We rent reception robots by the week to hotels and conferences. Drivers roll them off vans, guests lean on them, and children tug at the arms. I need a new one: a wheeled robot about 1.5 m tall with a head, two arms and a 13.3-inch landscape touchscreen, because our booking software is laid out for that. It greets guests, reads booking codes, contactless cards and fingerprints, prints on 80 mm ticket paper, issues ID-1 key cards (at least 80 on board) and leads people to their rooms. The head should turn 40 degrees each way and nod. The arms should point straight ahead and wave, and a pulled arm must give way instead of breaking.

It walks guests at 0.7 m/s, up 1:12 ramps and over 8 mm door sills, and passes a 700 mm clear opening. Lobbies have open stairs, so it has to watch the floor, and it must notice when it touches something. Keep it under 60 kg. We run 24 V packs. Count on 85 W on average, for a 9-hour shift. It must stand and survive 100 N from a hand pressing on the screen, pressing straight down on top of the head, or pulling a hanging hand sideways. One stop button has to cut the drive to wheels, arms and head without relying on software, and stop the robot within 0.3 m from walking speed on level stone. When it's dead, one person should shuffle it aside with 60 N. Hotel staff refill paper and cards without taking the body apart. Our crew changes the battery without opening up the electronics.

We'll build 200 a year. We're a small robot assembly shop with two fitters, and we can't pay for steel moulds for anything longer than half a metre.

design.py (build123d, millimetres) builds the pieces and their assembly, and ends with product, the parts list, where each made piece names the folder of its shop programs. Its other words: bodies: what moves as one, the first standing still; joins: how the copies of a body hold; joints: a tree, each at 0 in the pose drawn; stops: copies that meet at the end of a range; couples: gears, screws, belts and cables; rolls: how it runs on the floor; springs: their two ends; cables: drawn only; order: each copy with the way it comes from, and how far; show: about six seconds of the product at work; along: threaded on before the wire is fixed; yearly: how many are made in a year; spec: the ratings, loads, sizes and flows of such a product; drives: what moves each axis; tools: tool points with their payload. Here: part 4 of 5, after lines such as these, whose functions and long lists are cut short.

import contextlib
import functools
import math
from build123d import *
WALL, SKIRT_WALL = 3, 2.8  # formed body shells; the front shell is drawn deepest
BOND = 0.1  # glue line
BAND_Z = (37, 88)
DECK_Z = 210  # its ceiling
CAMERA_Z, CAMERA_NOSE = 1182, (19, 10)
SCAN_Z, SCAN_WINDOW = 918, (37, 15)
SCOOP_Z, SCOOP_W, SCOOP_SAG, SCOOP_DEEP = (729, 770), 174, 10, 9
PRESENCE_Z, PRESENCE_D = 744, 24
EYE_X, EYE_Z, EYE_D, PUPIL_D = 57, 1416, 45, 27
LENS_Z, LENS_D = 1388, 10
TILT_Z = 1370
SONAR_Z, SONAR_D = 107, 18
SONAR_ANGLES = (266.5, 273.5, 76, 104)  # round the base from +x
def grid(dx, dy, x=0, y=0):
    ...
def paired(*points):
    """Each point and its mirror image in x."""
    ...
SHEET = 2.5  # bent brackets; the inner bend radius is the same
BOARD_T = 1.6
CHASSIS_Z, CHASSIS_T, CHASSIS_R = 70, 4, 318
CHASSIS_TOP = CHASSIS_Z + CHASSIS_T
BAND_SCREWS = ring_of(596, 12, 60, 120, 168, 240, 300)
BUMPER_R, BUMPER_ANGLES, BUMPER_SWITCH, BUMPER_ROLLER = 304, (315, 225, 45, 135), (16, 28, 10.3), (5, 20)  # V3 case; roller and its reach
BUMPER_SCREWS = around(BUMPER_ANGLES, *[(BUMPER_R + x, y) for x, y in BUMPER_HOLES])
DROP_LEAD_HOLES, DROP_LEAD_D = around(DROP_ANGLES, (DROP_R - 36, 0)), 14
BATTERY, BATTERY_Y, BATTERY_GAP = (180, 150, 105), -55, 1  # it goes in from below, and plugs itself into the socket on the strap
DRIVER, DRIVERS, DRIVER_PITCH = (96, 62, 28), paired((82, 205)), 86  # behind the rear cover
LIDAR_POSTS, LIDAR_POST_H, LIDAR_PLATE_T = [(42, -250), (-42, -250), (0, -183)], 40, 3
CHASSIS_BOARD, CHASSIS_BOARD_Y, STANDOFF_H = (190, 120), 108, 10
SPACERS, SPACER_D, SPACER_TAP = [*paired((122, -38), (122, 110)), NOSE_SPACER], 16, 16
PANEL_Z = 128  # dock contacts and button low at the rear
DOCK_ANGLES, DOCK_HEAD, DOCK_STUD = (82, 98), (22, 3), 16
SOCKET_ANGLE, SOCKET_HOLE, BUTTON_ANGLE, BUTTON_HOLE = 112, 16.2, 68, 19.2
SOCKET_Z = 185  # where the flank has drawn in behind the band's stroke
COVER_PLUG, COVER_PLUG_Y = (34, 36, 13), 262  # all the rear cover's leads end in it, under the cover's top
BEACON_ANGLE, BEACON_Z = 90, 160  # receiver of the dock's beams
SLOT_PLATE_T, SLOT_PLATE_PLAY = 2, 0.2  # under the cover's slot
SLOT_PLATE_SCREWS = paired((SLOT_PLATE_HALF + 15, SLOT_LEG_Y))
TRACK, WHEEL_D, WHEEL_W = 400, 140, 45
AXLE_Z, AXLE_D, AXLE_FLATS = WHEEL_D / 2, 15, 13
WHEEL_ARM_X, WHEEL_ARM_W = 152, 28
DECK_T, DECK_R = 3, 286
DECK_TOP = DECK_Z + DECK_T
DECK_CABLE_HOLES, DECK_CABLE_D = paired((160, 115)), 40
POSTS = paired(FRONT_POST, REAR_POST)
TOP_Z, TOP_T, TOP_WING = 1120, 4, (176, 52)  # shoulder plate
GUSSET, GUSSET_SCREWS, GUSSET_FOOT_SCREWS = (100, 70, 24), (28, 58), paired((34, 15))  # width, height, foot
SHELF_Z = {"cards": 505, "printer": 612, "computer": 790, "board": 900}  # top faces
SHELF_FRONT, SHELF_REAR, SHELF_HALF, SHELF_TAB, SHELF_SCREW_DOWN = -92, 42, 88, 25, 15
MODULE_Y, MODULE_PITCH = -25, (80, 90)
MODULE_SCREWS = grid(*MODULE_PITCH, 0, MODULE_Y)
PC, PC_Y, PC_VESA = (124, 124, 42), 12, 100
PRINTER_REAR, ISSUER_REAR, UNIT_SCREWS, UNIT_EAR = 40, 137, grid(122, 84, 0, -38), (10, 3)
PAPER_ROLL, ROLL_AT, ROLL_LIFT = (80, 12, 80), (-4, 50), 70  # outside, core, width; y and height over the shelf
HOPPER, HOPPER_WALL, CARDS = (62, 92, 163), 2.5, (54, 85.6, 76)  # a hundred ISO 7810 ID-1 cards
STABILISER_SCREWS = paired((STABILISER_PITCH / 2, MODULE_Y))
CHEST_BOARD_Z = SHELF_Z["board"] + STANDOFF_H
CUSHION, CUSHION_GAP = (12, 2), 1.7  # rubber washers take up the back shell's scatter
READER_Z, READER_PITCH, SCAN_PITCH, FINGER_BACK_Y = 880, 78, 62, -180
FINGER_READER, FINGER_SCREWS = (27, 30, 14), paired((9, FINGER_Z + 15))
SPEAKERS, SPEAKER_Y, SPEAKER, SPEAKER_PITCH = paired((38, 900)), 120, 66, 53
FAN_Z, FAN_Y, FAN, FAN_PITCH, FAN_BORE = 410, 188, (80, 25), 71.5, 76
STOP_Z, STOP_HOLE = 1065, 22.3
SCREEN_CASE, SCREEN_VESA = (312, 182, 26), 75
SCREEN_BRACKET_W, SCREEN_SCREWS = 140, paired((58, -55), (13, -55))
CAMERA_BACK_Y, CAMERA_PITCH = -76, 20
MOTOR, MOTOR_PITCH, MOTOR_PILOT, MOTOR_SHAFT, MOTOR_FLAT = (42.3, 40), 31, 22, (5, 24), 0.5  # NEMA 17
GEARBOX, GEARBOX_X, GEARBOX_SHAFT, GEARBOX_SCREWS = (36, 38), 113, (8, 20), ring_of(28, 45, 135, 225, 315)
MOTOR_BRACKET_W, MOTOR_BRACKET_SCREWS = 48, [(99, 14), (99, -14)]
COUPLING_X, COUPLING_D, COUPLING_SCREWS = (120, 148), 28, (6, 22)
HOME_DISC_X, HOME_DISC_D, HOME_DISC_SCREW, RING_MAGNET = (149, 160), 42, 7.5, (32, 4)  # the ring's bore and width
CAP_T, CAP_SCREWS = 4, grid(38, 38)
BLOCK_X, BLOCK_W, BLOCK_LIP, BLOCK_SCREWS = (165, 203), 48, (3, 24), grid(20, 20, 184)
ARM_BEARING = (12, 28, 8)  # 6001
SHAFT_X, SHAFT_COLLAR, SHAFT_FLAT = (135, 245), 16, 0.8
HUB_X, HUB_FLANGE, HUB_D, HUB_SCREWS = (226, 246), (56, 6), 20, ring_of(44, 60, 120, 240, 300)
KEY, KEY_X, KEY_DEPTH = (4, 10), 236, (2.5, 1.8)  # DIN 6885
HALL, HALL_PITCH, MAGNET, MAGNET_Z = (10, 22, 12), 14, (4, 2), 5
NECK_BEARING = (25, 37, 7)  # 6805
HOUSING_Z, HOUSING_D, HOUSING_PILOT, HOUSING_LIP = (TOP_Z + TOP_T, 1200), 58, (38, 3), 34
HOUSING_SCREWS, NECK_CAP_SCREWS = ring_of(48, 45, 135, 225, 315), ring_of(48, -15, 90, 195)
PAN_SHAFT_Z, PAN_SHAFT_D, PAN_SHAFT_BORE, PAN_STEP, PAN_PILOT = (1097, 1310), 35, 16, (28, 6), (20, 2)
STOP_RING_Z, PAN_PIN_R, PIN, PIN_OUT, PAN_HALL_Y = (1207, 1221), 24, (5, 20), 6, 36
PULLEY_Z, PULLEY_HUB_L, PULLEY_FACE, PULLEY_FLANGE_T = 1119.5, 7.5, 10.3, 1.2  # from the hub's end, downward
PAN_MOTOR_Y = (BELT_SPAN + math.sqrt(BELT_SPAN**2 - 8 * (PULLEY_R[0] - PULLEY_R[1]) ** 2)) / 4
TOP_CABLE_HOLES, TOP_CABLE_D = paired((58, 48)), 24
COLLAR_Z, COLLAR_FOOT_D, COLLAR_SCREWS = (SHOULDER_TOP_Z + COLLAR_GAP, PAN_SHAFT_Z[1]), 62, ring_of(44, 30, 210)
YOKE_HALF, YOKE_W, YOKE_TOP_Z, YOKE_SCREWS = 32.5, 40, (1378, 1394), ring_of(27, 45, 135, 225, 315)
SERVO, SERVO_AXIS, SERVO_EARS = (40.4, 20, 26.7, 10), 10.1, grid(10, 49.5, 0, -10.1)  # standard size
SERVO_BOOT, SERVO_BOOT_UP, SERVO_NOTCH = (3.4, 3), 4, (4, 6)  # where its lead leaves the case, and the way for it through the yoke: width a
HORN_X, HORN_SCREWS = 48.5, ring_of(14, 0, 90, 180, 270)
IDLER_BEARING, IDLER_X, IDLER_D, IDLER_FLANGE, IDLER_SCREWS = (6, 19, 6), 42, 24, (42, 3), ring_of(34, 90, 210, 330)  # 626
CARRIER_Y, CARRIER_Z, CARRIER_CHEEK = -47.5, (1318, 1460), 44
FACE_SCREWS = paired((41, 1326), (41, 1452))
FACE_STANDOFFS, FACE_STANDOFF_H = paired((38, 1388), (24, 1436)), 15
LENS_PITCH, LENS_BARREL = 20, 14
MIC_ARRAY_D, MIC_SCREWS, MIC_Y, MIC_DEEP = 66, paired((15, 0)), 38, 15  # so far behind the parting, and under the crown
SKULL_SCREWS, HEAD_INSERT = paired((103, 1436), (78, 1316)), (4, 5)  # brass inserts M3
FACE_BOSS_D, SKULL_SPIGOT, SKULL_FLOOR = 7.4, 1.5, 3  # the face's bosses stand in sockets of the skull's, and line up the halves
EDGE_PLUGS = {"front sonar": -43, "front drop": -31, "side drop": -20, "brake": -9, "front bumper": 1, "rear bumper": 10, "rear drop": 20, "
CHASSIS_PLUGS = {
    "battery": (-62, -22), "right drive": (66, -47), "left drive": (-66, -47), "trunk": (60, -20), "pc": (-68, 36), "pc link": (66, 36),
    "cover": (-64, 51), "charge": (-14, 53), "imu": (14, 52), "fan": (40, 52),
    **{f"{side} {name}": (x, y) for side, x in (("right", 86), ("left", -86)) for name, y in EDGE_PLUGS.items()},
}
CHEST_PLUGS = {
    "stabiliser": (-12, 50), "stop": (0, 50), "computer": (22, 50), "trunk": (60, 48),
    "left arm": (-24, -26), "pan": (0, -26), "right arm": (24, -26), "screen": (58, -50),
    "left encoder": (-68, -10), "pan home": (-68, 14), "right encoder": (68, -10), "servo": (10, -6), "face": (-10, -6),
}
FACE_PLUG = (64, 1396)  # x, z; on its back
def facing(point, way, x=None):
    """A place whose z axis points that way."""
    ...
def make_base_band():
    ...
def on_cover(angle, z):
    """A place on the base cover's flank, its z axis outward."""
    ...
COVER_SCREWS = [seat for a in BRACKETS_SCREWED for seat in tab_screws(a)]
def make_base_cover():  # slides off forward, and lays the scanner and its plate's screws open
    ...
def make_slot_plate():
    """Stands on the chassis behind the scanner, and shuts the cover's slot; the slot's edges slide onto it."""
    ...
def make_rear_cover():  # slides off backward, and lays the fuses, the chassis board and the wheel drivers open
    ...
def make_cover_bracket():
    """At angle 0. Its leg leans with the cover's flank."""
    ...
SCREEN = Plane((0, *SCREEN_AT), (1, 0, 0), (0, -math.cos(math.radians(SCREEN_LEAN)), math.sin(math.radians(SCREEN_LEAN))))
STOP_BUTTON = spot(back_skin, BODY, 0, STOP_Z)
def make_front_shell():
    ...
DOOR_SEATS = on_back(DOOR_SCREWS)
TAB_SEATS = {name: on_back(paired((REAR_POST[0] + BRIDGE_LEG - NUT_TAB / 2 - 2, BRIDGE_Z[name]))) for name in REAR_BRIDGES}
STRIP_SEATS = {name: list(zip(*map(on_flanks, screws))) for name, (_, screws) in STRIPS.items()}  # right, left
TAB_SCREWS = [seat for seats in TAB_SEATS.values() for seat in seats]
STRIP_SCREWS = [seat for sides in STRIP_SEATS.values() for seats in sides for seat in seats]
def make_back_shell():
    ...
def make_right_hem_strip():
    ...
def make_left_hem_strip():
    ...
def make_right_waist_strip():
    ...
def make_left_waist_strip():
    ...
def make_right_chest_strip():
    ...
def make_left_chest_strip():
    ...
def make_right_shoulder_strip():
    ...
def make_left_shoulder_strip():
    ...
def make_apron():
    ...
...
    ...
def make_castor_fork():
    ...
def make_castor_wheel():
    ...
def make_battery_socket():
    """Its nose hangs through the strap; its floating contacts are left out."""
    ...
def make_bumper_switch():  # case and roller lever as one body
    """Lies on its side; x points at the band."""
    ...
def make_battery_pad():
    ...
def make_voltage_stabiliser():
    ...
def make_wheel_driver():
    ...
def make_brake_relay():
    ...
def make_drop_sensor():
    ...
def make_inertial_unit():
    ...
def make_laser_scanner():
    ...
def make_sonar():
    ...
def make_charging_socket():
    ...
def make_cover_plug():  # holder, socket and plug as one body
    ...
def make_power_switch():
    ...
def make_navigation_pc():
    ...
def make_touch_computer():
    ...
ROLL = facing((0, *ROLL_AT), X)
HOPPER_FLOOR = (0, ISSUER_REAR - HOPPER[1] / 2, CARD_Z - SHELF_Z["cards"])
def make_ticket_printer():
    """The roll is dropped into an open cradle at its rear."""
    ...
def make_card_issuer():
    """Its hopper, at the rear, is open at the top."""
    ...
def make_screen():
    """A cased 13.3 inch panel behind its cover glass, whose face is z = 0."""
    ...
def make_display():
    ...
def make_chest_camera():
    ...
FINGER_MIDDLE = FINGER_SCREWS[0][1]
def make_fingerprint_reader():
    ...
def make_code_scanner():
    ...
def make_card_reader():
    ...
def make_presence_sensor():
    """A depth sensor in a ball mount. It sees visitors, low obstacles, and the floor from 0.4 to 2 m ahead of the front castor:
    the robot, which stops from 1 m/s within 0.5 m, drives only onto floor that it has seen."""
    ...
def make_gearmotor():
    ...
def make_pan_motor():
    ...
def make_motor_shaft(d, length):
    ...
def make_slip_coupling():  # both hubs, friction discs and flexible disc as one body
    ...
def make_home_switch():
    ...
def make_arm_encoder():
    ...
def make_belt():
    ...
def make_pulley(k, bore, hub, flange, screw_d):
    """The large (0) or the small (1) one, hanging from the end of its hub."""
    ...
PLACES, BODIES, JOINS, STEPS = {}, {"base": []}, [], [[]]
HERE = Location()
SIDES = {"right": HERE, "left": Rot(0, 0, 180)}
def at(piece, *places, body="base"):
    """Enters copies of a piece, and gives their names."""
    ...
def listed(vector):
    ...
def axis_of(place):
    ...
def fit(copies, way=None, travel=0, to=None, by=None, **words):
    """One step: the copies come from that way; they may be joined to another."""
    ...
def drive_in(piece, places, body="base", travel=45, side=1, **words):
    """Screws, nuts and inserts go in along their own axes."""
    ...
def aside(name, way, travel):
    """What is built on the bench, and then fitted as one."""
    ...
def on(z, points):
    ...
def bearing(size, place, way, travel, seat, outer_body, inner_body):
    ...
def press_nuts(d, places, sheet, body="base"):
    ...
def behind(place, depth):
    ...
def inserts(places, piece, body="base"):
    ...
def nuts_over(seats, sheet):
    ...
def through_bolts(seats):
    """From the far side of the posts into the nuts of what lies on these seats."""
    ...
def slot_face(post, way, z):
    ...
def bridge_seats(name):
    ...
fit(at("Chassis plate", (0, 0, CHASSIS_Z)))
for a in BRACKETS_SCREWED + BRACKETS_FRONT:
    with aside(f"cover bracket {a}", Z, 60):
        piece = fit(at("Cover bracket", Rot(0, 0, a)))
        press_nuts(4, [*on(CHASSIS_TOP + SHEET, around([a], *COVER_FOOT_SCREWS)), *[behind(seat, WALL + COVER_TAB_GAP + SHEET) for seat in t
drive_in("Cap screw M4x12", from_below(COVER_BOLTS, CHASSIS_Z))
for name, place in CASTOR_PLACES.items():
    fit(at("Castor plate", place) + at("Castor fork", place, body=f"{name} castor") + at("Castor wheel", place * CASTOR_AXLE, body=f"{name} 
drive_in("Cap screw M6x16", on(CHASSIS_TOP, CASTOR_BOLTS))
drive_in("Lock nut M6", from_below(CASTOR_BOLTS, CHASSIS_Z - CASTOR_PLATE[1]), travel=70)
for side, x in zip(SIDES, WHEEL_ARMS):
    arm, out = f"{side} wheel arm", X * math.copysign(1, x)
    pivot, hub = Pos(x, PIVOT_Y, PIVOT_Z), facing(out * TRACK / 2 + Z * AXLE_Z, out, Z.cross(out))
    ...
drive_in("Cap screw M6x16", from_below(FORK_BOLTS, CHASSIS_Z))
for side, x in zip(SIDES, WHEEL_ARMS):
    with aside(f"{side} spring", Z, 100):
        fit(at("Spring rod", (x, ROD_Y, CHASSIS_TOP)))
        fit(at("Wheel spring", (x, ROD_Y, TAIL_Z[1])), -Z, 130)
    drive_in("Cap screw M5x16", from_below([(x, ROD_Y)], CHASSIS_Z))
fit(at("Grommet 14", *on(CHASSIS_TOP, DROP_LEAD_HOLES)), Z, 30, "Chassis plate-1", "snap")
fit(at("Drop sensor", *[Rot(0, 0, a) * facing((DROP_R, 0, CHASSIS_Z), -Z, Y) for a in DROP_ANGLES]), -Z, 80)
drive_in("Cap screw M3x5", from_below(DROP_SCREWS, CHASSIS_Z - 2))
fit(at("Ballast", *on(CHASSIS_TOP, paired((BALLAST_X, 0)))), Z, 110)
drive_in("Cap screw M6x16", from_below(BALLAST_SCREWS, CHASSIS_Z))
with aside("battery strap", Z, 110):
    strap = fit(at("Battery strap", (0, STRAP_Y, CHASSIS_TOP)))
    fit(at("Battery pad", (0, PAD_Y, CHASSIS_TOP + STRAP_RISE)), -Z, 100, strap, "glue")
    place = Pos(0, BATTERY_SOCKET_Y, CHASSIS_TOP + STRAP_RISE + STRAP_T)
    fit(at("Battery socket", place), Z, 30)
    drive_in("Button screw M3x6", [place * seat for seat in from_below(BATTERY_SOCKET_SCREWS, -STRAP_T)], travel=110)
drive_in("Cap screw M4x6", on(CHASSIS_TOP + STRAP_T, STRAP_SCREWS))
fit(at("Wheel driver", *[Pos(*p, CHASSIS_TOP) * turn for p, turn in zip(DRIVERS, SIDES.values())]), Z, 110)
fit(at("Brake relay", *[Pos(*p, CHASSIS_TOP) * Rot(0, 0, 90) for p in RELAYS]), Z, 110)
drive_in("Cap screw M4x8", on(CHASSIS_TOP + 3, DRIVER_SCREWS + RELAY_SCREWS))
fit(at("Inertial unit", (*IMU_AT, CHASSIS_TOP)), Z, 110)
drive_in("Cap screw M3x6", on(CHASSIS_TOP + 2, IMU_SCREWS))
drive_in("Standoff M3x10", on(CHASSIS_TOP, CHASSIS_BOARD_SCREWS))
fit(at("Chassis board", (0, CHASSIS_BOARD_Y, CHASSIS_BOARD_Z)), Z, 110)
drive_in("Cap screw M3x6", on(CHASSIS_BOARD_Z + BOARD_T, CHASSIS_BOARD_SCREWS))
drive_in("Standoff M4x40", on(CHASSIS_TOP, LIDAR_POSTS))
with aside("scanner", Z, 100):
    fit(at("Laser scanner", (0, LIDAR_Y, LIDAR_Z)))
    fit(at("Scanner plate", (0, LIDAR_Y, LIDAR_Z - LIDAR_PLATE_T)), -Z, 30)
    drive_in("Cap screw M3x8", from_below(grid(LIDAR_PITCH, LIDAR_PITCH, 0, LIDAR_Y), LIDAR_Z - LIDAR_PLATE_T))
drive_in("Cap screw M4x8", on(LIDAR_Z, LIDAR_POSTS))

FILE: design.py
fit(at("Deck spacer", *on(CHASSIS_TOP, SPACERS)), Z, 140)
drive_in("Cap screw M6x16", from_below(SPACERS, CHASSIS_Z))
fit(at("Slot plate", HERE), Z, 140)
drive_in("Cap screw M4x6", on(CHASSIS_TOP + SLOT_PLATE_T, SLOT_PLATE_SCREWS))
fit(at("Bumper switch", *[Rot(0, 0, a) * Pos(BUMPER_R, 0, CHASSIS_TOP) for a in BUMPER_ANGLES]), Z, 40)
drive_in("Cap screw M3x14", on(CHASSIS_TOP + BUMPER_SWITCH[2], BUMPER_SCREWS))

# The band hangs under the chassis
drive_in("Band mount", from_below(BAND_SCREWS, CHASSIS_Z))
fit(at("Base band", HERE), -Z, 100)
drive_in("Button screw M4x8", from_below(BAND_SCREWS, BAND_Z[0]))

# Deck, with the posts on it
with aside("deck", Z, 200):
    fit(at("Deck", (0, 0, DECK_Z)))
    fit(at("Grommet 40", *on(DECK_TOP, DECK_CABLE_HOLES)), Z, 30, "Deck-1", "snap")
    for k, (post, place) in enumerate(zip(POSTS, GUSSETS), 1):
        seats = [place * facing(Z * z, Y, Z) for z in GUSSET_SCREWS]
        with aside(f"post {k}", Z, 60):
            fit(at("Front post" if post[1] < 0 else "Rear post", (*post, DECK_TOP)))
            with aside(f"gusset {k}", axis_of(seats[0]), 30):
                nuts_over(seats, fit(at("Gusset", place)))
            through_bolts(seats)
    drive_in("Cap screw M5x16", from_below(POSTS, DECK_Z))
    drive_in("Button screw M5x12", from_below(GUSSET_FEET, DECK_Z))
    drive_in("Lock nut M5", on(DECK_TOP + SHEET, GUSSET_FEET))
    fit(at("Navigation PC", (0, PC_Y, DECK_TOP)), Z, 100)
    drive_in("Cap screw M4x8", from_below(grid(PC_VESA, PC_VESA, 0, PC_Y), DECK_Z))
drive_in("Cap screw M6x16", on(DECK_TOP, SPACERS))

# Shelves, each with its unit, from the lowest up
for name, z in SHELF_Z.items():
    seats = [slot_face(post, -Y * math.copysign(1, post[1]), z - SHELF_SCREW_DOWN) for post in POSTS]
    with aside(f"{name} shelf", Z, TOP_Z - z + 70):
        shelf = fit(at("Shelf", (0, 0, z)))
        nuts_over(seats, shelf)
        if name == "computer":
            fit(at("Touch computer", (0, 0, z)), Z, 30)
            drive_in("Cap screw M4x8", from_below(MODULE_SCREWS, z - SHEET))
        elif name == "board":
            drive_in("Standoff M4x10", on(z, MODULE_SCREWS))
            drive_in("Lock nut M4", from_below(MODULE_SCREWS, z - SHEET))
            fit(at("Voltage stabiliser", facing((0, MODULE_Y, z - SHEET), -Z, X)), -Z, 50)
            drive_in("Button screw M4x12", on(z, STABILISER_SCREWS))
            drive_in("Lock nut M4", from_below(STABILISER_SCREWS, z - SHEET - 3))
            fit(at("Chest board", (0, MODULE_Y, CHEST_BOARD_Z)), Z, 30)
            drive_in("Button screw M4x8", on(CHEST_BOARD_Z + BOARD_T, MODULE_SCREWS))
        else:
            press_nuts(4, from_below(UNIT_SCREWS, z - SHEET), shelf)
            fit(at("Card issuer" if name == "cards" else "Ticket printer", (0, 0, z)), Z, 30)
            drive_in("Cap screw M4x8", on(z + UNIT_EAR[1], UNIT_SCREWS))
    through_bolts(seats)
for name, seats in TAB_SEATS.items():
    with aside(f"{name} bridge", Y, 40):
        piece = fit(at(f"{name.capitalize()} bridge", HERE))
        nuts_over(bridge_seats(name), piece)
        press_nuts(4, [behind(seat, WALL + CUSHION_GAP + SHEET) for seat in seats], piece)
        drive_in("Cushion", [seat * Pos(0, 0, -WALL - CUSHION_GAP) for seat in seats], to=piece, by="glue")
    through_bolts(bridge_seats(name))

# Shoulder plate, with the neck drive and both shoulder drives
PLATE_TOP = TOP_Z + TOP_T
PAN_MOTOR = facing((0, PAN_MOTOR_Y, PLATE_TOP), -Z, X)
with aside("shoulder plate", Z, 100):
    fit(at("Shoulder plate", (0, 0, TOP_Z)))
    fit(at("Grommet 24", *on(TOP_Z + TOP_T, TOP_CABLE_HOLES)), Z, 30, "Shoulder plate-1", "snap")
    with aside("neck", Z, 60):
        housing = fit(at("Neck housing", (0, 0, HOUSING_Z[0])))
        bearing(6805, Pos(0, 0, HOUSING_Z[0]), Z, 90, housing, "base", "neck")
        fit(at("Neck spacer", (0, 0, HOUSING_Z[0] + NECK_BEARING[2])), Z, 90)
        with aside("pan shaft", Z, 130):  # its bearing is pressed on by the inner ring, and drawn into the housing by the cap on the outer ring
            shaft = fit(at("Pan shaft", HERE, body="neck"))
            with aside("neck cap", -Z, 130):
                fit(at("Neck cap", (0, 0, HOUSING_Z[1])))
                fit(at("Home switch", Pos(0, PAN_HALL_Y, HOUSING_Z[1] + CAP_T) * Rot(0, 0, 90)), Z, 30)
                drive_in("Cap screw M3x8", from_below(PAN_HALL_SCREWS, HOUSING_Z[1]))
            JOINS.append([bearing(6805, Pos(0, 0, HOUSING_Z[1] - NECK_BEARING[2]), -Z, 120, housing, "base", "neck"), shaft, "press"])
        drive_in("Button screw M4x12", on(HOUSING_Z[1] + CAP_T, NECK_CAP_SCREWS))
        place = Pos(0, 0, STOP_RING_Z[0])
        with aside("stop ring", Z, 130):
            ring = fit(at("Stop ring", place, body="neck"))
            fit(at("Stop pin", place * Pos(0, -PAN_PIN_R, PIN[1] - PIN_OUT) * Rot(0, 0, 90), body="neck"), -Z, 30, ring, "press")  # its slot in the line of the load
            drive_in("Magnet", [place * facing((0, HOUSING_D / 2 - MAGNET[1] - 0.2, MAGNET_Z), Y)], "neck", 20, to=ring, by="glue")
        drive_in("Set screw M6x12", [facing((PAN_SHAFT_D / 2 - SHAFT_FLAT + 12, 0, sum(STOP_RING_Z) / 2), X)], "neck", 30)
        fit(at("Circlip 25", (0, 0, HOUSING_Z[0] - 1.2), body="neck"), -Z, 40, shaft, "snap")
    drive_in("Cap screw M4x12", from_below(HOUSING_SCREWS, TOP_Z))
    fit(at("Large pulley", (0, 0, PULLEY_Z), body="neck"), -Z, 40)
    drive_in("Set screw M4x6", [facing((NECK_BEARING[0] / 2 - SHAFT_FLAT + 6, 0, PULLEY_Z - PULLEY_HUB_L / 2), X)], "neck", 20)
    with aside("pan motor", Z, 40):
        fit(at("Pan motor", PAN_MOTOR) + at("Pan motor shaft", PAN_MOTOR, body="pan motor"))
        fit(at("Small pulley", (0, PAN_MOTOR_Y, PULLEY_Z), body="pan motor"), -Z, 40)
        drive_in("Set screw M3x4", [facing((MOTOR_SHAFT[0] / 2 - MOTOR_FLAT + 4, PAN_MOTOR_Y, PULLEY_Z - PULLEY_HUB_L / 2), X)], "pan motor", 30)
    drive_in("Cap screw M3x8", from_below(PAN_MOTOR_SCREWS, TOP_Z))
    fit(at("Belt", (0, 0, PULLEY_Z - PULLEY_HUB_L - PULLEY_FLANGE_T - PULLEY_FACE / 2)), in_place="wound")  # laid over both pulleys before the motor is slid back and tightened
    for side, turn in SIDES.items():
        arm, out = f"{side} arm", axis_of(turn * on_shoulder(0))
        fit(at("Arm encoder", turn * facing((HALL_SCREWS[0][0], 0, TOP_Z), -Z, -X)), -Z, 70)
        drive_in("Cap screw M3x8", [turn * place for place in on(PLATE_TOP, HALL_SCREWS)])
        with aside(f"{side} gearmotor", -Z, 70):
            place = turn * on_shoulder(GEARBOX_X)
            fit(at("Gearmotor", place) + at("Gearmotor shaft", place, body=arm))
            with aside(f"{side} motor bracket", out, 60):
                press_nuts(4, [turn * seat for seat in from_below(MOTOR_BRACKET_SCREWS, TOP_Z - SHEET)], fit(at("Motor bracket", place)))
            drive_in("Cap screw M3x8", [place * Pos(*p, SHEET) for p in GEARBOX_SCREWS])
            fit(at("Slip coupling", turn * on_shoulder(COUPLING_X[0]), body=arm), out, 30)
            drive_in("Set screw M5x10", [turn * on_shoulder(COUPLING_X[0] + COUPLING_SCREWS[0]) * facing(X * (GEARBOX_SHAFT[0] / 2 - MOTOR_FLAT + 10), X)], arm, 30)
        drive_in("Button screw M4x10", [turn * place for place in on(PLATE_TOP, MOTOR_BRACKET_SCREWS)])
        with aside(f"{side} shoulder", out, 80):
            housing = fit(at("Shoulder block", turn * on_shoulder(BLOCK_X[0])))
            with aside(f"{side} shoulder shaft", -out, 100):  # its bearing is pressed on by the inner ring, and into the block by the outer
                shaft = fit(at("Shoulder shaft", turn * on_shoulder(0), body=arm))
                JOINS.append([bearing(6001, turn * on_shoulder(BLOCK_X[1] - BLOCK_LIP[0] - ARM_BEARING[2]), -out, 80, housing, "base", arm), shaft, "press"])
            fit(at("Shoulder spacer", turn * on_shoulder(BLOCK_X[0] + ARM_BEARING[2])), -out, 70)
            bearing(6001, turn * on_shoulder(BLOCK_X[0]), -out, 50, housing, "base", arm)
            fit(at("Circlip 12", turn * on_shoulder(BLOCK_X[0] - 1), body=arm), -out, 40, shaft, "snap")
            fit(at("Shoulder cap", turn * on_shoulder(BLOCK_X[0] - CAP_T)), -out, 40)
            drive_in("Cap screw M4x12", [turn * on_shoulder(BLOCK_X[0] - CAP_T, *p, -1) for p in CAP_SCREWS])
            place = turn * on_shoulder(HOME_DISC_X[0])
            with aside(f"{side} home disc", -out, 40):
                disc = fit(at("Home disc", place, body=arm))
                fit(at("Ring magnet", place, body=arm), -out, 20, disc, "glue")
            drive_in("Set screw M4x10", [place * facing((ARM_BEARING[0] / 2 - SHAFT_FLAT + 10, 0, HOME_DISC_SCREW), X)], arm, 30)
        drive_in("Cap screw M5x12", [turn * place for place in on(PLATE_TOP, BLOCK_SCREWS)])
        drive_in("Set screw M5x8", [turn * on_shoulder(COUPLING_X[0] + COUPLING_SCREWS[1]) * facing(X * (ARM_BEARING[0] / 2 - SHAFT_FLAT + 8), X)], arm, 30)
drive_in("Cap screw M5x16", on(PLATE_TOP, POSTS))

# Screen
with aside("screen", -Y, 200):
    fit(at("Screen", SCREEN.location) + at("Display", SCREEN.location))
    fit(at("Screen bracket", (0, 0, PLATE_TOP)), -SCREEN.z_dir, 40)
    drive_in("Cap screw M4x8", [SCREEN_BACK.location * place for place in from_below(grid(SCREEN_VESA, SCREEN_VESA), -SHEET)], travel=20)
drive_in("Cap screw M5x16", on(PLATE_TOP + SHEET, SCREEN_SCREWS))
fit(at("Lock nut M5", *from_below(SCREEN_SCREWS, TOP_Z)), path=[[0, 0, -70], [0, 260, 0]])


# Body shells, each with what is bonded into it
def bond_bridge(piece, seats, shell):
    """Bonded in a jig that stands for the posts: 0.1 to 1 of adhesive takes up the formed shell's scatter."""
    with aside(piece.lower(), Y, 320):
        nuts_over(seats, fit(at(piece, HERE)))
    JOINS.append([f"{piece}-1", shell, "glue"])


def bond_strips(name, shell):
    for side, seats in zip(SIDES, STRIP_SEATS[name]):
        with aside(f"{side} {name} strip", Y, 60):
            strip = fit(at(f"{side.capitalize()} {name} strip", HERE))
            inserts([seat * Pos(0, 0, -WALL - 0.3) for seat in seats], strip)
        JOINS.append([strip, shell, "glue"])


def from_behind(y, points):
    return [facing((x, y, z), Y) for x, z in points]


with aside("front shell", -Y, 320):
    fit(at("Front shell", HERE))
    for name in ("skirt", "waist"):
        bond_bridge(f"{name.capitalize()} bridge", bridge_seats(name), "Front shell-1")
    for name in ("hem", "waist"):
        bond_strips(name, "Front shell-1")
through_bolts(bridge_seats("skirt") + bridge_seats("waist"))
PRESENCE = facing((0, scoop_floor()[0] + scoop_floor()[2] * (PRESENCE_Z - SCOOP_Z[0]), PRESENCE_Z), -Y, X)
with aside("apron", -Y, 320):
    fit(at("Apron", HERE))
    fit(at("Sensor scoop", HERE), Y, 200, "Apron-1", "glue")
    fit(at("Presence sensor", PRESENCE), -Y, 50, "Sensor scoop-1", "glue")
    with aside("reader niche", Y, 220):
        fit(at("Reader niche", HERE))
        fit(at("Card tray", TRAY), -Y, 80, "Reader niche-1", "glue")
        fit(at("Card reader", facing((0, NICHE_SEAT_Y, READER_Z), Y, -X)) + at("Code scanner", facing((0, NICHE_SEAT_Y, SCAN_Z), Y, -X)), Y, 40)
        drive_in("Tapping screw 2.9x9.5", from_behind(NICHE_SEAT_Y + 2, NICHE_SCREWS))
    with aside("fingerprint reader", Y, 220):
        fit(at("Fingerprint cradle", HERE))
        fit(at("Fingerprint reader", facing((0, FINGER_BACK_Y, FINGER_MIDDLE), -Y, X)), -Y, 40)
        drive_in("Cap screw M3x8", from_behind(FINGER_BACK_Y + 4, FINGER_SCREWS))
    with aside("chest camera", Y, 140):
        fit(at("Camera cradle", HERE))
        fit(at("Chest camera", facing((0, CAMERA_BACK_Y, CAMERA_Z), -Y, X)), -Y, 60)
        drive_in("Cap screw M3x8", from_behind(CAMERA_BACK_Y + 4, CAMERA_SCREWS))
    JOINS += [[piece, "Apron-1", "glue"] for piece in ("Reader niche-1", "Fingerprint cradle-1", "Camera cradle-1")]
    fit(at("Ticket guide", HERE) + at("Card guide", HERE), Y, 220, "Apron-1", "glue")
    for side, seat in zip(SIDES, bridge_seats("lap")):
        bond_bridge(f"{side.capitalize()} lap bracket", [seat], "Apron-1")
    bond_bridge("Chest bridge", bridge_seats("chest"), "Apron-1")
    for name in ("chest", "shoulder"):
        bond_strips(name, "Apron-1")
through_bolts(bridge_seats("lap") + bridge_seats("chest"))
FAN_PLACE = facing((0, FAN_Y, FAN_Z), -Y, X)
with aside("back shell", Y, 320):
    fit(at("Back shell", HERE))
    with aside("door frame", -Y, 240):
        press_nuts(4, [behind(seat, 2 * (WALL + BOND)) for seat in DOOR_SEATS], fit(at("Door frame", HERE)))
    JOINS.append(["Door frame-1", "Back shell-1", "glue"])
    fit(at("Speaker duct", HERE) + at("Fan duct", HERE), -Y, 240, "Back shell-1", "glue")
    fit(at("Loudspeaker", *[facing((x, SPEAKER_Y, z), -Y, X) for x, z in SPEAKERS]), -Y, 160)
    drive_in("Tapping screw 2.9x9.5", [facing((x, SPEAKER_Y - 2, z), -Y) for x, z in SPEAKER_SCREWS])
    fit(at("Fan frame", FAN_PLACE) + at("Fan rotor", FAN_PLACE, body="fan"), -Y, 220)
    drive_in("Tapping screw 2.9x32", [facing((x, FAN_Y - FAN[1], z), -Y) for x, z in FAN_SCREWS])
    fit(at("Stop switch", STOP_BUTTON.location) + at("Stop button", STOP_BUTTON.location, body="stop button"), STOP_BUTTON.z_dir, 40)
    drive_in("Stop switch nut", [behind(STOP_BUTTON.location, WALL + 0.1)])
    drive_in("Stop contacts", [STOP_BUTTON.location], side=-1)
drive_in("Button screw M4x12", TAB_SCREWS)
drive_in("Button screw M4x10", STRIP_SCREWS)

# Paper and cards go in through the door, as they do in service
fit(at("Paper roll", Pos(0, 0, SHELF_Z["printer"]) * ROLL), to="Ticket printer-1", by="rests", path=[[0, 0, ROLL_LIFT], [0, 260, 0]])
fit(at("Card stack", Pos(0, 0, SHELF_Z["cards"]) * Pos(HOPPER_FLOOR)), to="Card issuer-1", by="rests", path=[[0, 0, CARDS[2] + 10], [0, 200, 0]])
fit(at("Service door", HERE), Y, 200)
drive_in("Button screw M4x10", [seat * Pos(0, 0, BOND / 2) for seat in DOOR_SEATS])  # on the paint

# Neck and head
fit(at("Neck collar", (0, 0, COLLAR_Z[0]), body="neck"), Z, 60)
with aside("yoke", Z, 40):
    fit(at("Neck yoke", (0, 0, PAN_SHAFT_Z[1]), body="neck"))
    fit(at("Idler pin", on_tilt(-YOKE_HALF), body="neck"), -X, 20)
    drive_in("Cap screw M4x8", [on_tilt(SHEET - YOKE_HALF, way=1)], "neck", 20)
drive_in("Cap screw M3x8", on(PAN_SHAFT_Z[1] + SHEET, YOKE_SCREWS), "neck", 100)
drive_in("Tapping screw 2.9x9.5", on(PAN_SHAFT_Z[1] + SHEET, COLLAR_SCREWS), "neck", 100)
fit(at("Servo", on_tilt(YOKE_HALF), body="neck") + at("Servo horn", on_tilt(YOKE_HALF), body="head"), X, 40)
drive_in("Cap screw M3x6", [on_tilt(YOKE_HALF + 2.5, *p) for p in SERVO_EARS], "neck")
with aside("head carrier", -Y, 80):
    place = facing((0, CARRIER_Y, LENS_Z), -Y, X)
    press_nuts(3, [behind(on_tilt(-HORN_X) * Pos(*p), 0) for p in IDLER_SCREWS], fit(at("Head carrier", (0, 0, TILT_Z), body="head")), "head")
    fit(at("Head camera", place, body="head"), -Y, 30)
    drive_in("Cap screw M3x8", from_behind(CARRIER_Y + SHEET, paired((LENS_PITCH / 2, LENS_Z))), "head")
    drive_in("Standoff M3x15", [facing((x, CARRIER_Y, z), -Y) for x, z in FACE_STANDOFFS], "head")
    drive_in("Nut M3", from_behind(CARRIER_Y + SHEET, FACE_STANDOFFS), "head", 20)
    fit(at("Face board", place * Pos(0, 0, FACE_STANDOFF_H), body="head"), -Y, 60)
    drive_in("Cap screw M3x6", [facing((x, FACE_BOARD_Y - BOARD_T, z), -Y) for x, z in FACE_STANDOFFS], "head")
CHEEK_X = HORN_X + SHEET
with aside("idler", -X, 30):
    housing = fit(at("Idler housing", on_tilt(-CHEEK_X), body="head"))
    bearing(626, on_tilt(-IDLER_X), X, 20, housing, "head", "neck")
drive_in("Cap screw M3x8", [on_tilt(-CHEEK_X - IDLER_FLANGE[1]) * Pos(*p) for p in IDLER_SCREWS], "head")
drive_in("Cap screw M3x6", [on_tilt(CHEEK_X, *p) for p in HORN_SCREWS], "head")
with aside("face", -Y, 140):
    fit(at("Face shell", HERE, body="head"))
    drive_in("Insert M3", FACE_BOSSES, "head", 60, to="Face shell-1", by="press")  # knurled, and set with heat
    drive_in("Microphone", [CHIN * Pos(0, 0, -2.7)], "head", 20, to="Face shell-1", by="glue")
    with aside("visor", -Y, 120):
        fit(at("Visor", HERE, body="head"))
        for side in (1, -1):
            place = facing((side * EYE_X, EYE.origin.Y, EYE_Z), -Y, X * side)
            ring = fit(at("Eye ring", place, body="head"), -Y, 50, "Visor-1", "glue")
            fit(at("Pupil", place, body="head"), -Y, 40, ring, "glue")
        fit(at("Smile guide", HERE, body="head"), Y, 120, "Visor-1", "glue")
    JOINS.append(["Visor-1", "Face shell-1", "glue"])
drive_in("Cap screw M3x8", from_behind(CARRIER_Y + SHEET, FACE_SCREWS), "head", 20)
fit(at("Ear pod", *EARS, body="head"), Y, 110)
with aside("skull", Y, 130):
    skull = fit(at("Skull shell", HERE, body="head"))
    with aside("microphones", -Y, 100):
        JOINS.append([fit(at("Microphone duct", HERE, body="head")), skull, "glue"])
        fit(at("Microphone array", MIC_SEAT, body="head"), axis_of(MIC_SEAT), 30)
        drive_in("Tapping screw 2.9x13", [MIC_SEAT * Pos(*p, MIC_ARRAY_H) for p in MIC_SCREWS], "head")
drive_in("Cap screw M3x8", from_behind(SKULL_SPIGOT + SKULL_FLOOR, SKULL_SCREWS), "head", 110)

# Arms
for side, turn in SIDES.items():
    arm, out = f"{side} arm", axis_of(turn * on_shoulder(0))
    fit(at("Key", turn * on_shoulder(KEY_X) * facing(X * (ARM_BEARING[0] / 2 - KEY_DEPTH[0]), X, Z), body=arm), Plane(turn * on_shoulder(0)).x_dir, 20)
    with aside(f"{side} arm", out, 80):
        inner = fit(at("Arm inner shell", turn, body=arm))
        inserts([turn * seat for seat in SPINE_SEATS], inner, arm)
        with aside(f"{side} spine", out, 60):
            press_nuts(4, [turn * on_shoulder(HUB_SEAT_X + SHEET, *p) for p in HUB_SCREWS], fit(at("Arm spine", turn, body=arm)), arm)
        drive_in("Button screw M4x8", [turn * seat * Pos(0, 0, SHEET) for seat in SPINE_SEATS], arm)
        outer = fit(at("Arm outer shell", turn, body=arm), out, 60, inner, "glue")
        fit(at("Arm hub", turn * on_shoulder(HUB_X[0]), body=arm), -out, 70)
        drive_in("Button screw M4x12", [turn * on_shoulder(HUB_X[0], *p, -1) for p in HUB_SCREWS], arm)
    drive_in("Washer M5", [turn * on_shoulder(HUB_X[1])], arm)
    drive_in("Button screw M5x10", [turn * on_shoulder(HUB_X[1] + 2)], arm)
    drive_in("Hole plug", [turn * arm_plug().location], arm, to=outer, by="snap")

# Both halves of the base cover slide on under the finished body, and come off the same way
SONARS, BEACON = [on_cover(a, SONAR_Z) for a in SONAR_ANGLES], on_cover(BEACON_ANGLE, BEACON_Z)
DOCK_CONTACTS = [on_cover(a, PANEL_Z) for a in DOCK_ANGLES]
CHARGING_SOCKET, POWER_BUTTON = on_cover(SOCKET_ANGLE, SOCKET_Z), on_cover(BUTTON_ANGLE, PANEL_Z)


def sonars(places):
    drive_in("Sonar", places)
    drive_in("Sonar nut", [behind(place, WALL + 0.2) for place in places])


with aside("base cover", -Y, 320):
    fit(at("Base cover", HERE))
    sonars(SONARS[:2])
with aside("rear cover", Y, 320):
    fit(at("Rear cover", HERE))
    sonars(SONARS[2:])
    drive_in("Beacon receiver", [BEACON])
    drive_in("Beacon receiver nut", [behind(BEACON, WALL + 0.2)])
    drive_in("Dock contact", DOCK_CONTACTS)
    drive_in("Lock nut M6", [behind(place, WALL + 0.05) for place in DOCK_CONTACTS])
    drive_in("Charging socket", [CHARGING_SOCKET * Pos(0, 0, -WALL - 0.1)], side=-1)
    drive_in("Charging socket nut", [CHARGING_SOCKET])
    fit(at("Power switch", POWER_BUTTON) + at("Power button", POWER_BUTTON, body="power button"), axis_of(POWER_BUTTON), 60)
    drive_in("Power switch nut", [behind(POWER_BUTTON, WALL + 0.2)])
    fit(at("Cover plug", facing((0, COVER_PLUG_Y, DECK_Z - WALL), -Z, X)), -Y, 80, "Rear cover-1", "glue")
drive_in("Button screw M4x10", COVER_SCREWS)

# The battery goes in last, from below; it is changed the same way, with the robot on a stand
fit(at("Battery", (0, BATTERY_Y, CHASSIS_Z)), -Z, 170)
fit(at("Battery hatch", (0, BATTERY_Y, CHASSIS_Z - SHEET)), -Z, 80)
drive_in("Cap screw M4x8", from_below(HATCH_SCREWS, CHASSIS_Z - SHEET))


# ---------------------------------------------------------------- harness
CABLES = []  # the ties that bind the risers to each shelf, and the ring lugs on the dock contacts, are left out
# Each lead to the base covers, the apron and the back shell lies in a service loop behind it: the piece comes off by 320, and is unplugged then
RISER_Y, SIDE_LANE = 70, 104  # behind the upper shelves; beside the battery


def end_of(place, point, way, body="base"):
    return body, (place * Pos(*point)).position, axis_of(place * facing((0, 0, 0), way))


def socket(unit, name="lead", copy=0, body="base"):
    point, way = SOCKETS[unit][name]
    return end_of(PLACES[unit][copy], Vector(point) + way * PLUG[2], way, body)


def inward(place, depth):
    return tuple(behind(place, depth).position)


def chassis(name):
    return end_of(PLACES["Chassis board"][0], (*CHASSIS_PLUGS[name], BOARD_T), Z)


def cover_plug(way, aside=0):
    """Its end toward the rear cover's own leads (-1), or toward the harness (1)."""
    return end_of(PLACES["Cover plug"][0], (way * COVER_PLUG[0] / 2, -aside, COVER_PLUG[2] / 2), X * way)


def chest(name):
    return end_of(PLACES["Chest board"][0], (*CHEST_PLUGS[name], BOARD_T), Z)


def lead(d, start, end, *vias, finish="black rubber"):
    """A cable from socket to socket with rounded corners. In a via, None keeps a coordinate; a body's name holds from there on."""
    body, corners = start[0], [start[:2]]
    for via in vias:
        if isinstance(via, str):
            body = via
        else:
            corners.append((body, Vector(*(old if new is None else new for old, new in zip(corners[-1][1], via)))))
    first, last = ((body, point + way * (near - point).dot(way)) for (body, point, way), near in ((start, corners[1][1]), (end, corners[-1][1])))
    corners = [corners[0], first, *corners[1:], last, end[:2]]
    corners = [b for a, b in zip([None, *corners], corners) if a is None or (b[1] - a[1]).length > 3]
    legs = [b[1] - a[1] for a, b in zip(corners, corners[1:])]
    wanted = [0, *[5 * d * math.tan(math.radians(u.get_angle(v)) / 2) + 2 for u, v in zip(legs, legs[1:])], 0]
    room = [min(1, 0.98 * leg.length / (a + b)) for leg, a, b in zip(legs, wanted, wanted[1:])]
    through = [start]
    for k, (body, corner) in enumerate(corners[1:-1]):
        reach = wanted[k + 1] * min(room[k : k + 2])
        through += [(body, corner + way * leg.normalized() * reach, leg.normalized()) for way, leg in ((-1, legs[k]), (1, legs[k + 1]))]
    through.append((*end[:2], -end[2]))
    through = [a for a, b in zip(through, [*through[1:], None]) if a is start or b is None or min((a[1] - other[1]).length for other in (b, start)) > 2]
    CABLES.append({"d": d, "finish": finish, "through": [[body, listed(point), listed(way)] for body, point, way in through]})


def twin(d, apart, start, end, *vias):
    """A red and a black wire, side by side."""
    for side, colour in ((1, "red"), (-1, "black")):
        shift = Vector(apart) * side / 2
        ends = [(body, point + shift, way) for body, point, way in (start, end)]
        lead(d, *ends, *[[v if v is None else v + by for v, by in zip(via, shift)] for via in vias], finish=f"{colour} rubber")


# Base
lead(7, socket("Battery socket", "power"), chassis("battery"), (None, 10, None), (CHASSIS_PLUGS["battery"][0], 86, None), finish="red rubber")
lead(5, socket("Battery socket", "charge"), chassis("charge"), (None, 40, None), (CHASSIS_PLUGS["charge"][0], CHASSIS_BOARD_Y + CHASSIS_PLUGS["charge"][1], 150), finish="red rubber")
lead(2.5, socket("Inertial unit"), chassis("imu"), (None, None, 140), (SIDE_LANE, -140, 164), (None, 20, None), (30, 70, 160), (14, 160, None))
for k, (side, s) in enumerate(zip(SIDES, (1, -1))):
    lane, arm, stator = s * SIDE_LANE, f"{side} wheel arm", PLACES["Hub motor stator"][k]
    edge = {name: (chassis(f"{side} {name}"), (lane, CHASSIS_BOARD_Y + y - 20, None)) for name, y in EDGE_PLUGS.items()}  # each plug, and where its lead joins the lane
    axle = end_of(stator, (0, 0, WHEEL_ARM_X - WHEEL_ARM_W / 2 - TRACK / 2 + 2), -Z, arm)
    lead(5, socket("Wheel driver", "motor", k), socket("Brake relay", "driver", k), (None, None, 127))
    lead(5, socket("Brake relay", "motor", k), axle, (None, None, 128), (s * 106, 66, 124), (None, 0, None), arm, (None, None, AXLE_Z))
    lead(5, chassis(f"{side} drive"), socket("Wheel driver", "power", k), (None, None, 140), (s * 76, 110, None), (s * DRIVERS[0][0], DRIVERS[0][1], None), finish="red rubber")
    lead(3, edge["bus"][0], socket("Wheel driver", "bus", k), (None, None, 128), (s * 58, DRIVERS[0][1], None))
    lead(3, edge["brake"][0], socket("Brake relay", "coil", k), (None, None, 140), (s * 118, 128, None), finish="yellow rubber")
    for name, copy, height, *way in (("front drop", k, 146, (None, -170, None)), ("side drop", k + 4, 134, (None, -70, None))):
        lead(2.5, edge[name][0], socket("Drop sensor", copy=copy), (None, None, height), edge[name][1], *way, (*DROP_LEAD_HOLES[copy], None), (None, None, CHASSIS_Z - 10))
    lead(2.5, edge["rear drop"][0], socket("Drop sensor", copy=k + 2), (None, None, 134), (*DROP_LEAD_HOLES[k + 2], None), (None, None, CHASSIS_Z - 10))
    lead(2.5, edge["front bumper"][0], socket("Bumper switch", copy=k), (None, None, 152), edge["front bumper"][1], (None, -110, None), (s * 178, -178, None), (None, None, 79))
    lead(2.5, edge["rear bumper"][0], socket("Bumper switch", copy=k + 2), (None, None, 146), (s * 178, 178, None), (None, None, 79))
    lead(2.5, end_of(SONARS[1 - k], (0, 0, -SONAR_L), -Z), edge["front sonar"][0], (s * 17, -272, SONAR_Z), (s * 110, -250, 100), (s * 192, -192, None), (None, None, 130), (s * 55, -255, None), (None, None, 158), (lane, -140, None), edge["front sonar"][1], (s * 86, CHASSIS_BOARD_Y + EDGE_PLUGS["front sonar"], None))
(RIGHT_HOLE, HOLE_Y), (LEFT_HOLE, _) = DECK_CABLE_HOLES
lead(4, chassis("pc"), socket("Navigation PC", "power"), (None, None, 172), (LEFT_HOLE + 4, HOLE_Y + 6, None), (None, None, 241), finish="red rubber")
lead(3.5, socket("Laser scanner"), socket("Navigation PC", "scanner"), (None, -150, None), (-SIDE_LANE, None, 164), (None, 70, None), (LEFT_HOLE - 5, HOLE_Y - 6, None), (None, None, 241))
lead(3.5, chassis("pc link"), socket("Navigation PC", "link"), (None, None, 172), (RIGHT_HOLE + 6, HOLE_Y + 8, None), (None, None, 241))
twin(1.5, Y * 2.5, chassis("fan"), end_of(FAN_PLACE, (0, -FAN[0] / 2, 8), -Y), (None, None, 250), (160, None, None), (None, None, 285), (0, FAN_Y - 8, 300))
lead(8, chassis("trunk"), chest("trunk"), (None, None, 176), (125, 85, None), (RIGHT_HOLE - 6, HOLE_Y - 4, None), (None, None, 300), (*TRUNK_RISER, 400), (None, None, 950), (CHEST_PLUGS["trunk"][0], MODULE_Y + CHEST_PLUGS["trunk"][1], None))
lead(4.5, socket("Navigation PC", "network"), socket("Touch computer", "pc"), (None, None, 300), (*DATA_RISERS["pc"], 380), (None, None, 805), finish="grey rubber")
lead(3, end_of(PRESENCE, (0, 0, -PRESENCE_L), -Z), socket("Navigation PC", "floor"), (None, -122, None), (72, None, None), (None, None, 772), (-72, -112, None), (None, None, 300), (-30, None, 241))

# Rear cover: its own leads end in its plug, and one harness runs on to the chassis board
COVER_PLUG_Z = DECK_Z - WALL - COVER_PLUG[2] / 2
lead(9, chassis("cover"), cover_plug(1), (None, None, 186), (-10, 185, None), (165, 150, 190), (175, 210, 196), (80, COVER_PLUG_Y, COVER_PLUG_Z))
for k, (d, place, depth, colour) in enumerate((
    (3, POWER_BUTTON, 37, "black"), (2.5, SONARS[2], SONAR_L, "black"), (2.5, DOCK_CONTACTS[0], DOCK_STUD, "red"),
    (2.5, BEACON, SONAR_L, "black"), (2.5, DOCK_CONTACTS[1], DOCK_STUD, "black"), (2.5, SONARS[3], SONAR_L, "black"),
)):
    lane = COVER_PLUG_Y + 5 * (k - 2)
    lead(d, end_of(place, (0, 0, -depth), -Z), cover_plug(-1, lane - COVER_PLUG_Y), inward(place, depth + 20), (-52, lane, 160), (None, None, COVER_PLUG_Z), finish=f"{colour} rubber")
lead(5, end_of(CHARGING_SOCKET, (0, 0, -15), -Z), cover_plug(-1, -15), inward(CHARGING_SOCKET, 38), (-66, COVER_PLUG_Y - 15, COVER_PLUG_Z), finish="red rubber")

# Body
lead(4, chest("computer"), socket("Touch computer", "power"), (None, None, 940), (None, RISER_Y, None), finish="red rubber")
lead(4, chest("stabiliser"), socket("Voltage stabiliser", "in"), (None, None, 940), (None, RISER_Y, None), (None, None, 838), finish="red rubber")
for name, unit in (("cards", "Card issuer"), ("printer", "Ticket printer")):
    lead(4, socket("Voltage stabiliser", name), socket(unit, "power"), (None, None, 838), (*POWER_RISERS[name], None), finish="red rubber")
    lead(3.5, socket("Touch computer", name), socket(unit, "data"), (*DATA_RISERS[name], None))
lead(4, chest("stop"), end_of(STOP_BUTTON.location, (0, 0, -47), -Z), (None, None, 955), (None, 105, None), (-80, None, None), (None, 110, 995), (66, None, None), (None, 105, STOP_Z - 3), (40, 76, None), (0, None, None), finish="yellow rubber")
lead(3.5, chest("screen"), socket("Screen", "power"), (None, None, 935), (84, -95, 945), (None, None, 985), (96, -112, 1010), finish="red rubber")
lead(5, socket("Touch computer", "screen"), socket("Screen", "video"), (None, RISER_Y, None), (None, None, 1003), (80, -60, None))
lead(3.5, socket("Touch computer", "touch"), socket("Screen", "touch"), (None, RISER_Y, None), (None, None, 1022), (80, 0, None), (None, -50, None))
lead(3, socket("Card reader"), socket("Touch computer", "nfc"), (None, None, 832), (72, -104, 826), (None, None, 680), (96, None, None), (None, -100, 805), (0, None, None))
lead(3, socket("Code scanner"), socket("Touch computer", "code scanner"), (None, None, 840), (-84, -104, 830), (None, None, 700), (-108, None, None), (None, -100, 805), (FRONT_LANES["code scanner"], None, None))
lead(2.5, socket("Fingerprint reader"), socket("Touch computer", "fingerprint"), (None, None, 940), (FRONT_LANES["fingerprint"], -150, None), (112, -104, None), (None, None, 730), (88, -114, None), (None, None, 812), (FRONT_LANES["fingerprint"], -106, 805))
TOP_HOLE = TOP_CABLE_HOLES[0]
lead(3.5, socket("Touch computer", "chest camera"), socket("Chest camera"), (None, RISER_Y, None), (None, None, 990), (-TOP_HOLE[0] - 4, TOP_HOLE[1], 1040), (None, None, 1148), (-160, 32, None), (None, 4, None), (-58, None, 1160), (None, -22, 1172), (-150, None, CAMERA_Z), (None, -48, None), (0, None, None))
lead(4, chest("pan"), socket("Pan motor"), (None, None, 950), (TOP_HOLE[0], TOP_HOLE[1], 1040), (None, None, 1156))
lead(2.5, chest("pan home"), socket("Home switch"), (None, None, 970), (4 - TOP_HOLE[0], TOP_HOLE[1] - 4, 1040), (None, None, 1210))
for k, (side, s) in enumerate(zip(SIDES, (1, -1))):
    lead(4, chest(f"{side} arm"), socket("Gearmotor", copy=k), (None, None, 980), (s * 43, 0, 1025))
    lead(2.5, socket("Arm encoder", copy=k), chest(f"{side} encoder"), (None, s * 40, None), (None, None, 1040), (s * 68, -35, 960))
    twin(1.5, X * 3, socket("Touch computer", f"{side} speaker"), end_of(PLACES["Loudspeaker"][k], (0, -25, 11), -Y), (None, 94, None), (s * 122, 90, 830), (s * 135, None, 980), (s * 108, 100, None), (s * 92, None, 848), (s * SPEAKERS[0][0], SPEAKER_Y - 11, 840))


# Head: four leads side by side in the pan shaft, free to twist over its length
def through_neck(x, y):
    return (x, y, 1045), (None, None, 1070), "neck", (None, None, 1322)


lead(3, chest("servo"), end_of(PLACES["Servo"][0], (0, SERVO_AXIS + SERVO_BOOT[1], SERVO_BOOT_UP - SERVO[2]), Y, "neck"), (None, None, 990), *through_neck(3, -3), (-6, -12, 1345), (-12, -6, 1400), finish="orange rubber")
lead(3, chest("face"), end_of(PLACES["Face board"][0], (FACE_PLUG[0], FACE_PLUG[1] - LENS_Z, 0), -Z, "head"), (None, None, 990), *through_neck(-3, -3), (-20, 6, 1355), "head", (-10, 38, FACE_PLUG[1]), (FACE_PLUG[0], None, None))
lead(3, socket("Touch computer", "head camera"), socket("Head camera", body="head"), (None, RISER_Y, None), (None, None, 990), *through_neck(-3, 3), (-20, -2, 1350), "head", (-16, -8, LENS_Z - 6), (0, -26, LENS_Z))
lead(3, socket("Touch computer", "microphones"), socket("Microphone array", body="head"), (None, RISER_Y, None), (None, None, 990), *through_neck(3, 3), (-6, 20, 1350), "head", (0, 22, 1385), tuple((MIC_SEAT * Pos(0, -10, 55)).position))
twin(1, (1.2, 0, 1.2), end_of(PLACES["Microphone"][0], (0, 0, 2.7), Z, "head"), socket("Microphone array", "chin", body="head"), (0, -62, 1314), (58, -58, 1318), (None, -30, 1345), (None, None, 1420), (0, 6, 1440))


def placed(name, piece):
    return [place * piece for place in PLACES[name]]


if __name__ == "__main__":
    assembly = Compound(children=[
        *placed("Chassis plate", make_chassis_plate()),  # Chassis plate
        *placed("Ballast", make_ballast()),  # Ballast
        *placed("Wheel arm", make_wheel_arm()),  # Wheel arm
        *placed("Pivot bush", make_pivot_bush()),  # Pivot bush
        *placed("Pivot fork", make_pivot_fork()),  # Pivot fork
        *placed("Pivot screw", make_pivot_screw()),  # Pivot screw
        *placed("Hub motor stator", make_hub_stator()),  # Hub motor stator
        *placed("Hub motor rotor", make_hub_rotor()),  # Hub motor rotor
        *placed("Tyre", make_tyre()),  # Tyre
        *placed("Axle cap", make_axle_cap()),  # Axle cap
        *placed("Spring rod", make_spring_rod()),  # Spring rod
        *placed("Wheel spring", make_wheel_spring()),  # Wheel spring
        *placed("Castor plate", make_castor_plate()),  # Castor plate
        *placed("Castor fork", make_castor_fork()),  # Castor fork
        *placed("Castor wheel", make_castor_wheel()),  # Castor wheel
        *placed("Lock nut M6", make_nut(6, 10, 7)),  # Lock nut M6
        *placed("Grommet 14", make_grommet(8, DROP_LEAD_D, 16, CHASSIS_T, 2)),  # Grommet 14
        *placed("Drop sensor", make_drop_sensor()),  # Drop sensor
        *placed("Battery strap", make_battery_strap()),  # Battery strap
        *placed("Battery pad", make_battery_pad()),  # Battery pad
        *placed("Battery socket", make_battery_socket()),  # Battery socket
        *placed("Wheel driver", make_wheel_driver()),  # Wheel driver
        *placed("Brake relay", make_brake_relay()),  # Brake relay
        *placed("Inertial unit", make_inertial_unit()),  # Inertial unit
        *placed("Standoff M3x10", make_standoff(3, STANDOFF_H, 5.5, 6)),  # Standoff M3x10
        *placed("Chassis board", make_chassis_board()),  # Chassis board
        *placed("Standoff M4x40", make_standoff(4, LIDAR_POST_H, 7, 8)),  # Standoff M4x40
        *placed("Laser scanner", make_laser_scanner()),  # Laser scanner
        *placed("Scanner plate", make_lidar_plate()),  # Scanner plate
        *placed("Deck spacer", make_deck_spacer()),  # Deck spacer
        *placed("Bumper switch", make_bumper_switch()),  # Bumper switch
        *placed("Band mount", make_band_mount()),  # Band mount
        *placed("Base band", make_base_band()),  # Base band
        *placed("Deck", make_deck()),  # Deck
        *placed("Grommet 40", make_grommet(32, DECK_CABLE_D, 48, DECK_T)),  # Grommet 40
        *placed("Navigation PC", make_navigation_pc()),  # Navigation PC
        *placed("Front post", make_front_post()),  # Front post
        *placed("Rear post", make_rear_post()),  # Rear post
        *placed("Gusset", make_gusset()),  # Gusset
        *placed("Lock nut M5", make_nut(5, 8, 6.2)),  # Lock nut M5
        *placed("Base cover", make_base_cover()),  # Base cover
        *placed("Slot plate", make_slot_plate()),  # Slot plate
        *placed("Cover bracket", make_cover_bracket()),  # Cover bracket
        *placed("Rear cover", make_rear_cover()),  # Rear cover
        *placed("Sonar", make_sonar()),  # Sonar
        *placed("Sonar nut", make_nut(SONAR_D, 22, 4)),  # Sonar nut
        *placed("Beacon receiver", make_sonar()),  # Beacon receiver
        *placed("Beacon receiver nut", make_nut(SONAR_D, 22, 4)),  # Beacon receiver nut
        *placed("Dock contact", make_dock_contact()),  # Dock contact
        *placed("Charging socket", make_charging_socket()),  # Charging socket
        *placed("Charging socket nut", make_nut(16, 18, 2)),  # Charging socket nut
        *placed("Power switch", make_power_switch()),  # Power switch
        *placed("Power button", make_ring(14.5, 0, -0.5, 2.3)),  # Power button
        *placed("Power switch nut", make_nut(19, 22, 3)),  # Power switch nut
        *placed("Cover plug", make_cover_plug()),  # Cover plug
        *placed("Shelf", make_shelf()),  # Shelf
        *placed("Card issuer", make_card_issuer()),  # Card issuer
        *placed("Ticket printer", make_ticket_printer()),  # Ticket printer
        *placed("Touch computer", make_touch_computer()),  # Touch computer
        *placed("Standoff M4x10", make_standoff(4, STANDOFF_H, 7, 8)),  # Standoff M4x10
        *placed("Lock nut M4", make_nut(4, 7, 5)),  # Lock nut M4
        *placed("Voltage stabiliser", make_voltage_stabiliser()),  # Voltage stabiliser
        *placed("Chest board", make_chest_board()),  # Chest board
        *placed("Shoulder plate", make_shoulder_plate()),  # Shoulder plate
        *placed("Grommet 24", make_grommet(18, TOP_CABLE_D, 26, TOP_T, 2)),  # Grommet 24
        *placed("Neck housing", make_neck_housing()),  # Neck housing
        *placed("Bearing 6805 outer ring", make_outer_ring(NECK_BEARING, 28.8)),  # Bearing 6805 outer ring
        *placed("Bearing 6805 inner ring", make_inner_ring(NECK_BEARING, 28.8)),  # Bearing 6805 inner ring
        *placed("Neck spacer", make_neck_spacer()),  # Neck spacer
        *placed("Neck cap", make_neck_cap()),  # Neck cap
        *placed("Home switch", make_home_switch()),  # Home switch
        *placed("Pan shaft", make_pan_shaft()),  # Pan shaft
        *placed("Stop ring", make_stop_ring()),  # Stop ring
        *placed("Stop pin", make_spring_pin_pin()),  # Stop pin
        *placed("Magnet", make_ring(MAGNET[0], 0, 0, MAGNET[1])),  # Magnet
        *placed("Circlip 25", make_circlip(23.9, 1.2, 3, 4.4)),  # Circlip 25
        *placed("Large pulley", make_pulley(0, NECK_BEARING[0], 38, 61, 4)),  # Large pulley
        *placed("Pan motor", make_pan_motor()),  # Pan motor
        *placed("Pan motor shaft", make_motor_shaft(*MOTOR_SHAFT)),  # Pan motor shaft
        *placed("Small pulley", make_pulley(1, MOTOR_SHAFT[0], 14, 23, 3)),  # Small pulley
        *placed("Belt", make_belt()),  # Belt
        *placed("Gearmotor", make_gearmotor()),  # Gearmotor
        *placed("Gearmotor shaft", make_motor_shaft(*GEARBOX_SHAFT)),  # Gearmotor shaft
        *placed("Motor bracket", make_motor_bracket()),  # Motor bracket
        *placed("Press nut M4", make_press_nut(4)),  # Press nut M4
        *placed("Slip coupling", make_slip_coupling()),  # Slip coupling
        *placed("Shoulder block", make_shoulder_block()),  # Shoulder block
        *placed("Bearing 6001 outer ring", make_outer_ring(ARM_BEARING, 17.1)),  # Bearing 6001 outer ring
        *placed("Bearing 6001 inner ring", make_inner_ring(ARM_BEARING, 17.1)),  # Bearing 6001 inner ring
        *placed("Shoulder spacer", make_shoulder_spacer()),  # Shoulder spacer
        *placed("Shoulder shaft", make_shoulder_shaft()),  # Shoulder shaft
        *placed("Circlip 12", make_circlip(11.5, 1, 1.8, 3.3)),  # Circlip 12

        *placed("Shoulder cap", make_shoulder_cap()),  # Shoulder cap
        *placed("Home disc", make_home_disc()),  # Home disc
        *placed("Ring magnet", make_ring(HOME_DISC_D, RING_MAGNET[0], 0, RING_MAGNET[1])),  # Ring magnet
        *placed("Arm encoder", make_arm_encoder()),  # Arm encoder
        *placed("Screen", make_screen()),  # Screen
        *placed("Display", make_display()),  # Display
        *placed("Screen bracket", make_screen_bracket()),  # Screen bracket
        *placed("Camera cradle", make_camera_cradle()),  # Camera cradle
        *placed("Chest camera", make_chest_camera()),  # Chest camera
        *placed("Front shell", make_front_shell()),  # Front shell
        *placed("Skirt bridge", make_skirt_bridge()),  # Skirt bridge
        *placed("Press nut M5", make_press_nut(5)),  # Press nut M5
        *placed("Waist bridge", make_waist_bridge()),  # Waist bridge
        *placed("Washer M5", make_ring(15, 5.3, 0, 2)),  # Washer M5
        *placed("Apron", make_apron()),  # Apron
        *placed("Sensor scoop", make_sensor_scoop()),  # Sensor scoop
        *placed("Presence sensor", make_presence_sensor()),  # Presence sensor
        *placed("Reader niche", make_reader_niche()),  # Reader niche
        *placed("Card tray", make_card_tray()),  # Card tray
        *placed("Card reader", make_card_reader()),  # Card reader
        *placed("Code scanner", make_code_scanner()),  # Code scanner
        *placed("Fingerprint cradle", make_fingerprint_cradle()),  # Fingerprint cradle
        *placed("Fingerprint reader", make_fingerprint_reader()),  # Fingerprint reader
        *placed("Right lap bracket", make_right_lap_bracket()),  # Right lap bracket
        *placed("Left lap bracket", make_left_lap_bracket()),  # Left lap bracket
        *placed("Chest bridge", make_chest_bridge()),  # Chest bridge
        *placed("Ticket guide", make_ticket_guide()),  # Ticket guide
        *placed("Card guide", make_card_guide()),  # Card guide
        *placed("Right hem strip", make_right_hem_strip()),  # Right hem strip
        *placed("Left hem strip", make_left_hem_strip()),  # Left hem strip
        *placed("Right waist strip", make_right_waist_strip()),  # Right waist strip
        *placed("Left waist strip", make_left_waist_strip()),  # Left waist strip
        *placed("Right chest strip", make_right_chest_strip()),  # Right chest strip
        *placed("Left chest strip", make_left_chest_strip()),  # Left chest strip
        *placed("Right shoulder strip", make_right_shoulder_strip()),  # Right shoulder strip
        *placed("Left shoulder strip", make_left_shoulder_strip()),  # Left shoulder strip
        *placed("Back shell", make_back_shell()),  # Back shell
        *placed("Hem bridge", make_hem_bridge()),  # Hem bridge
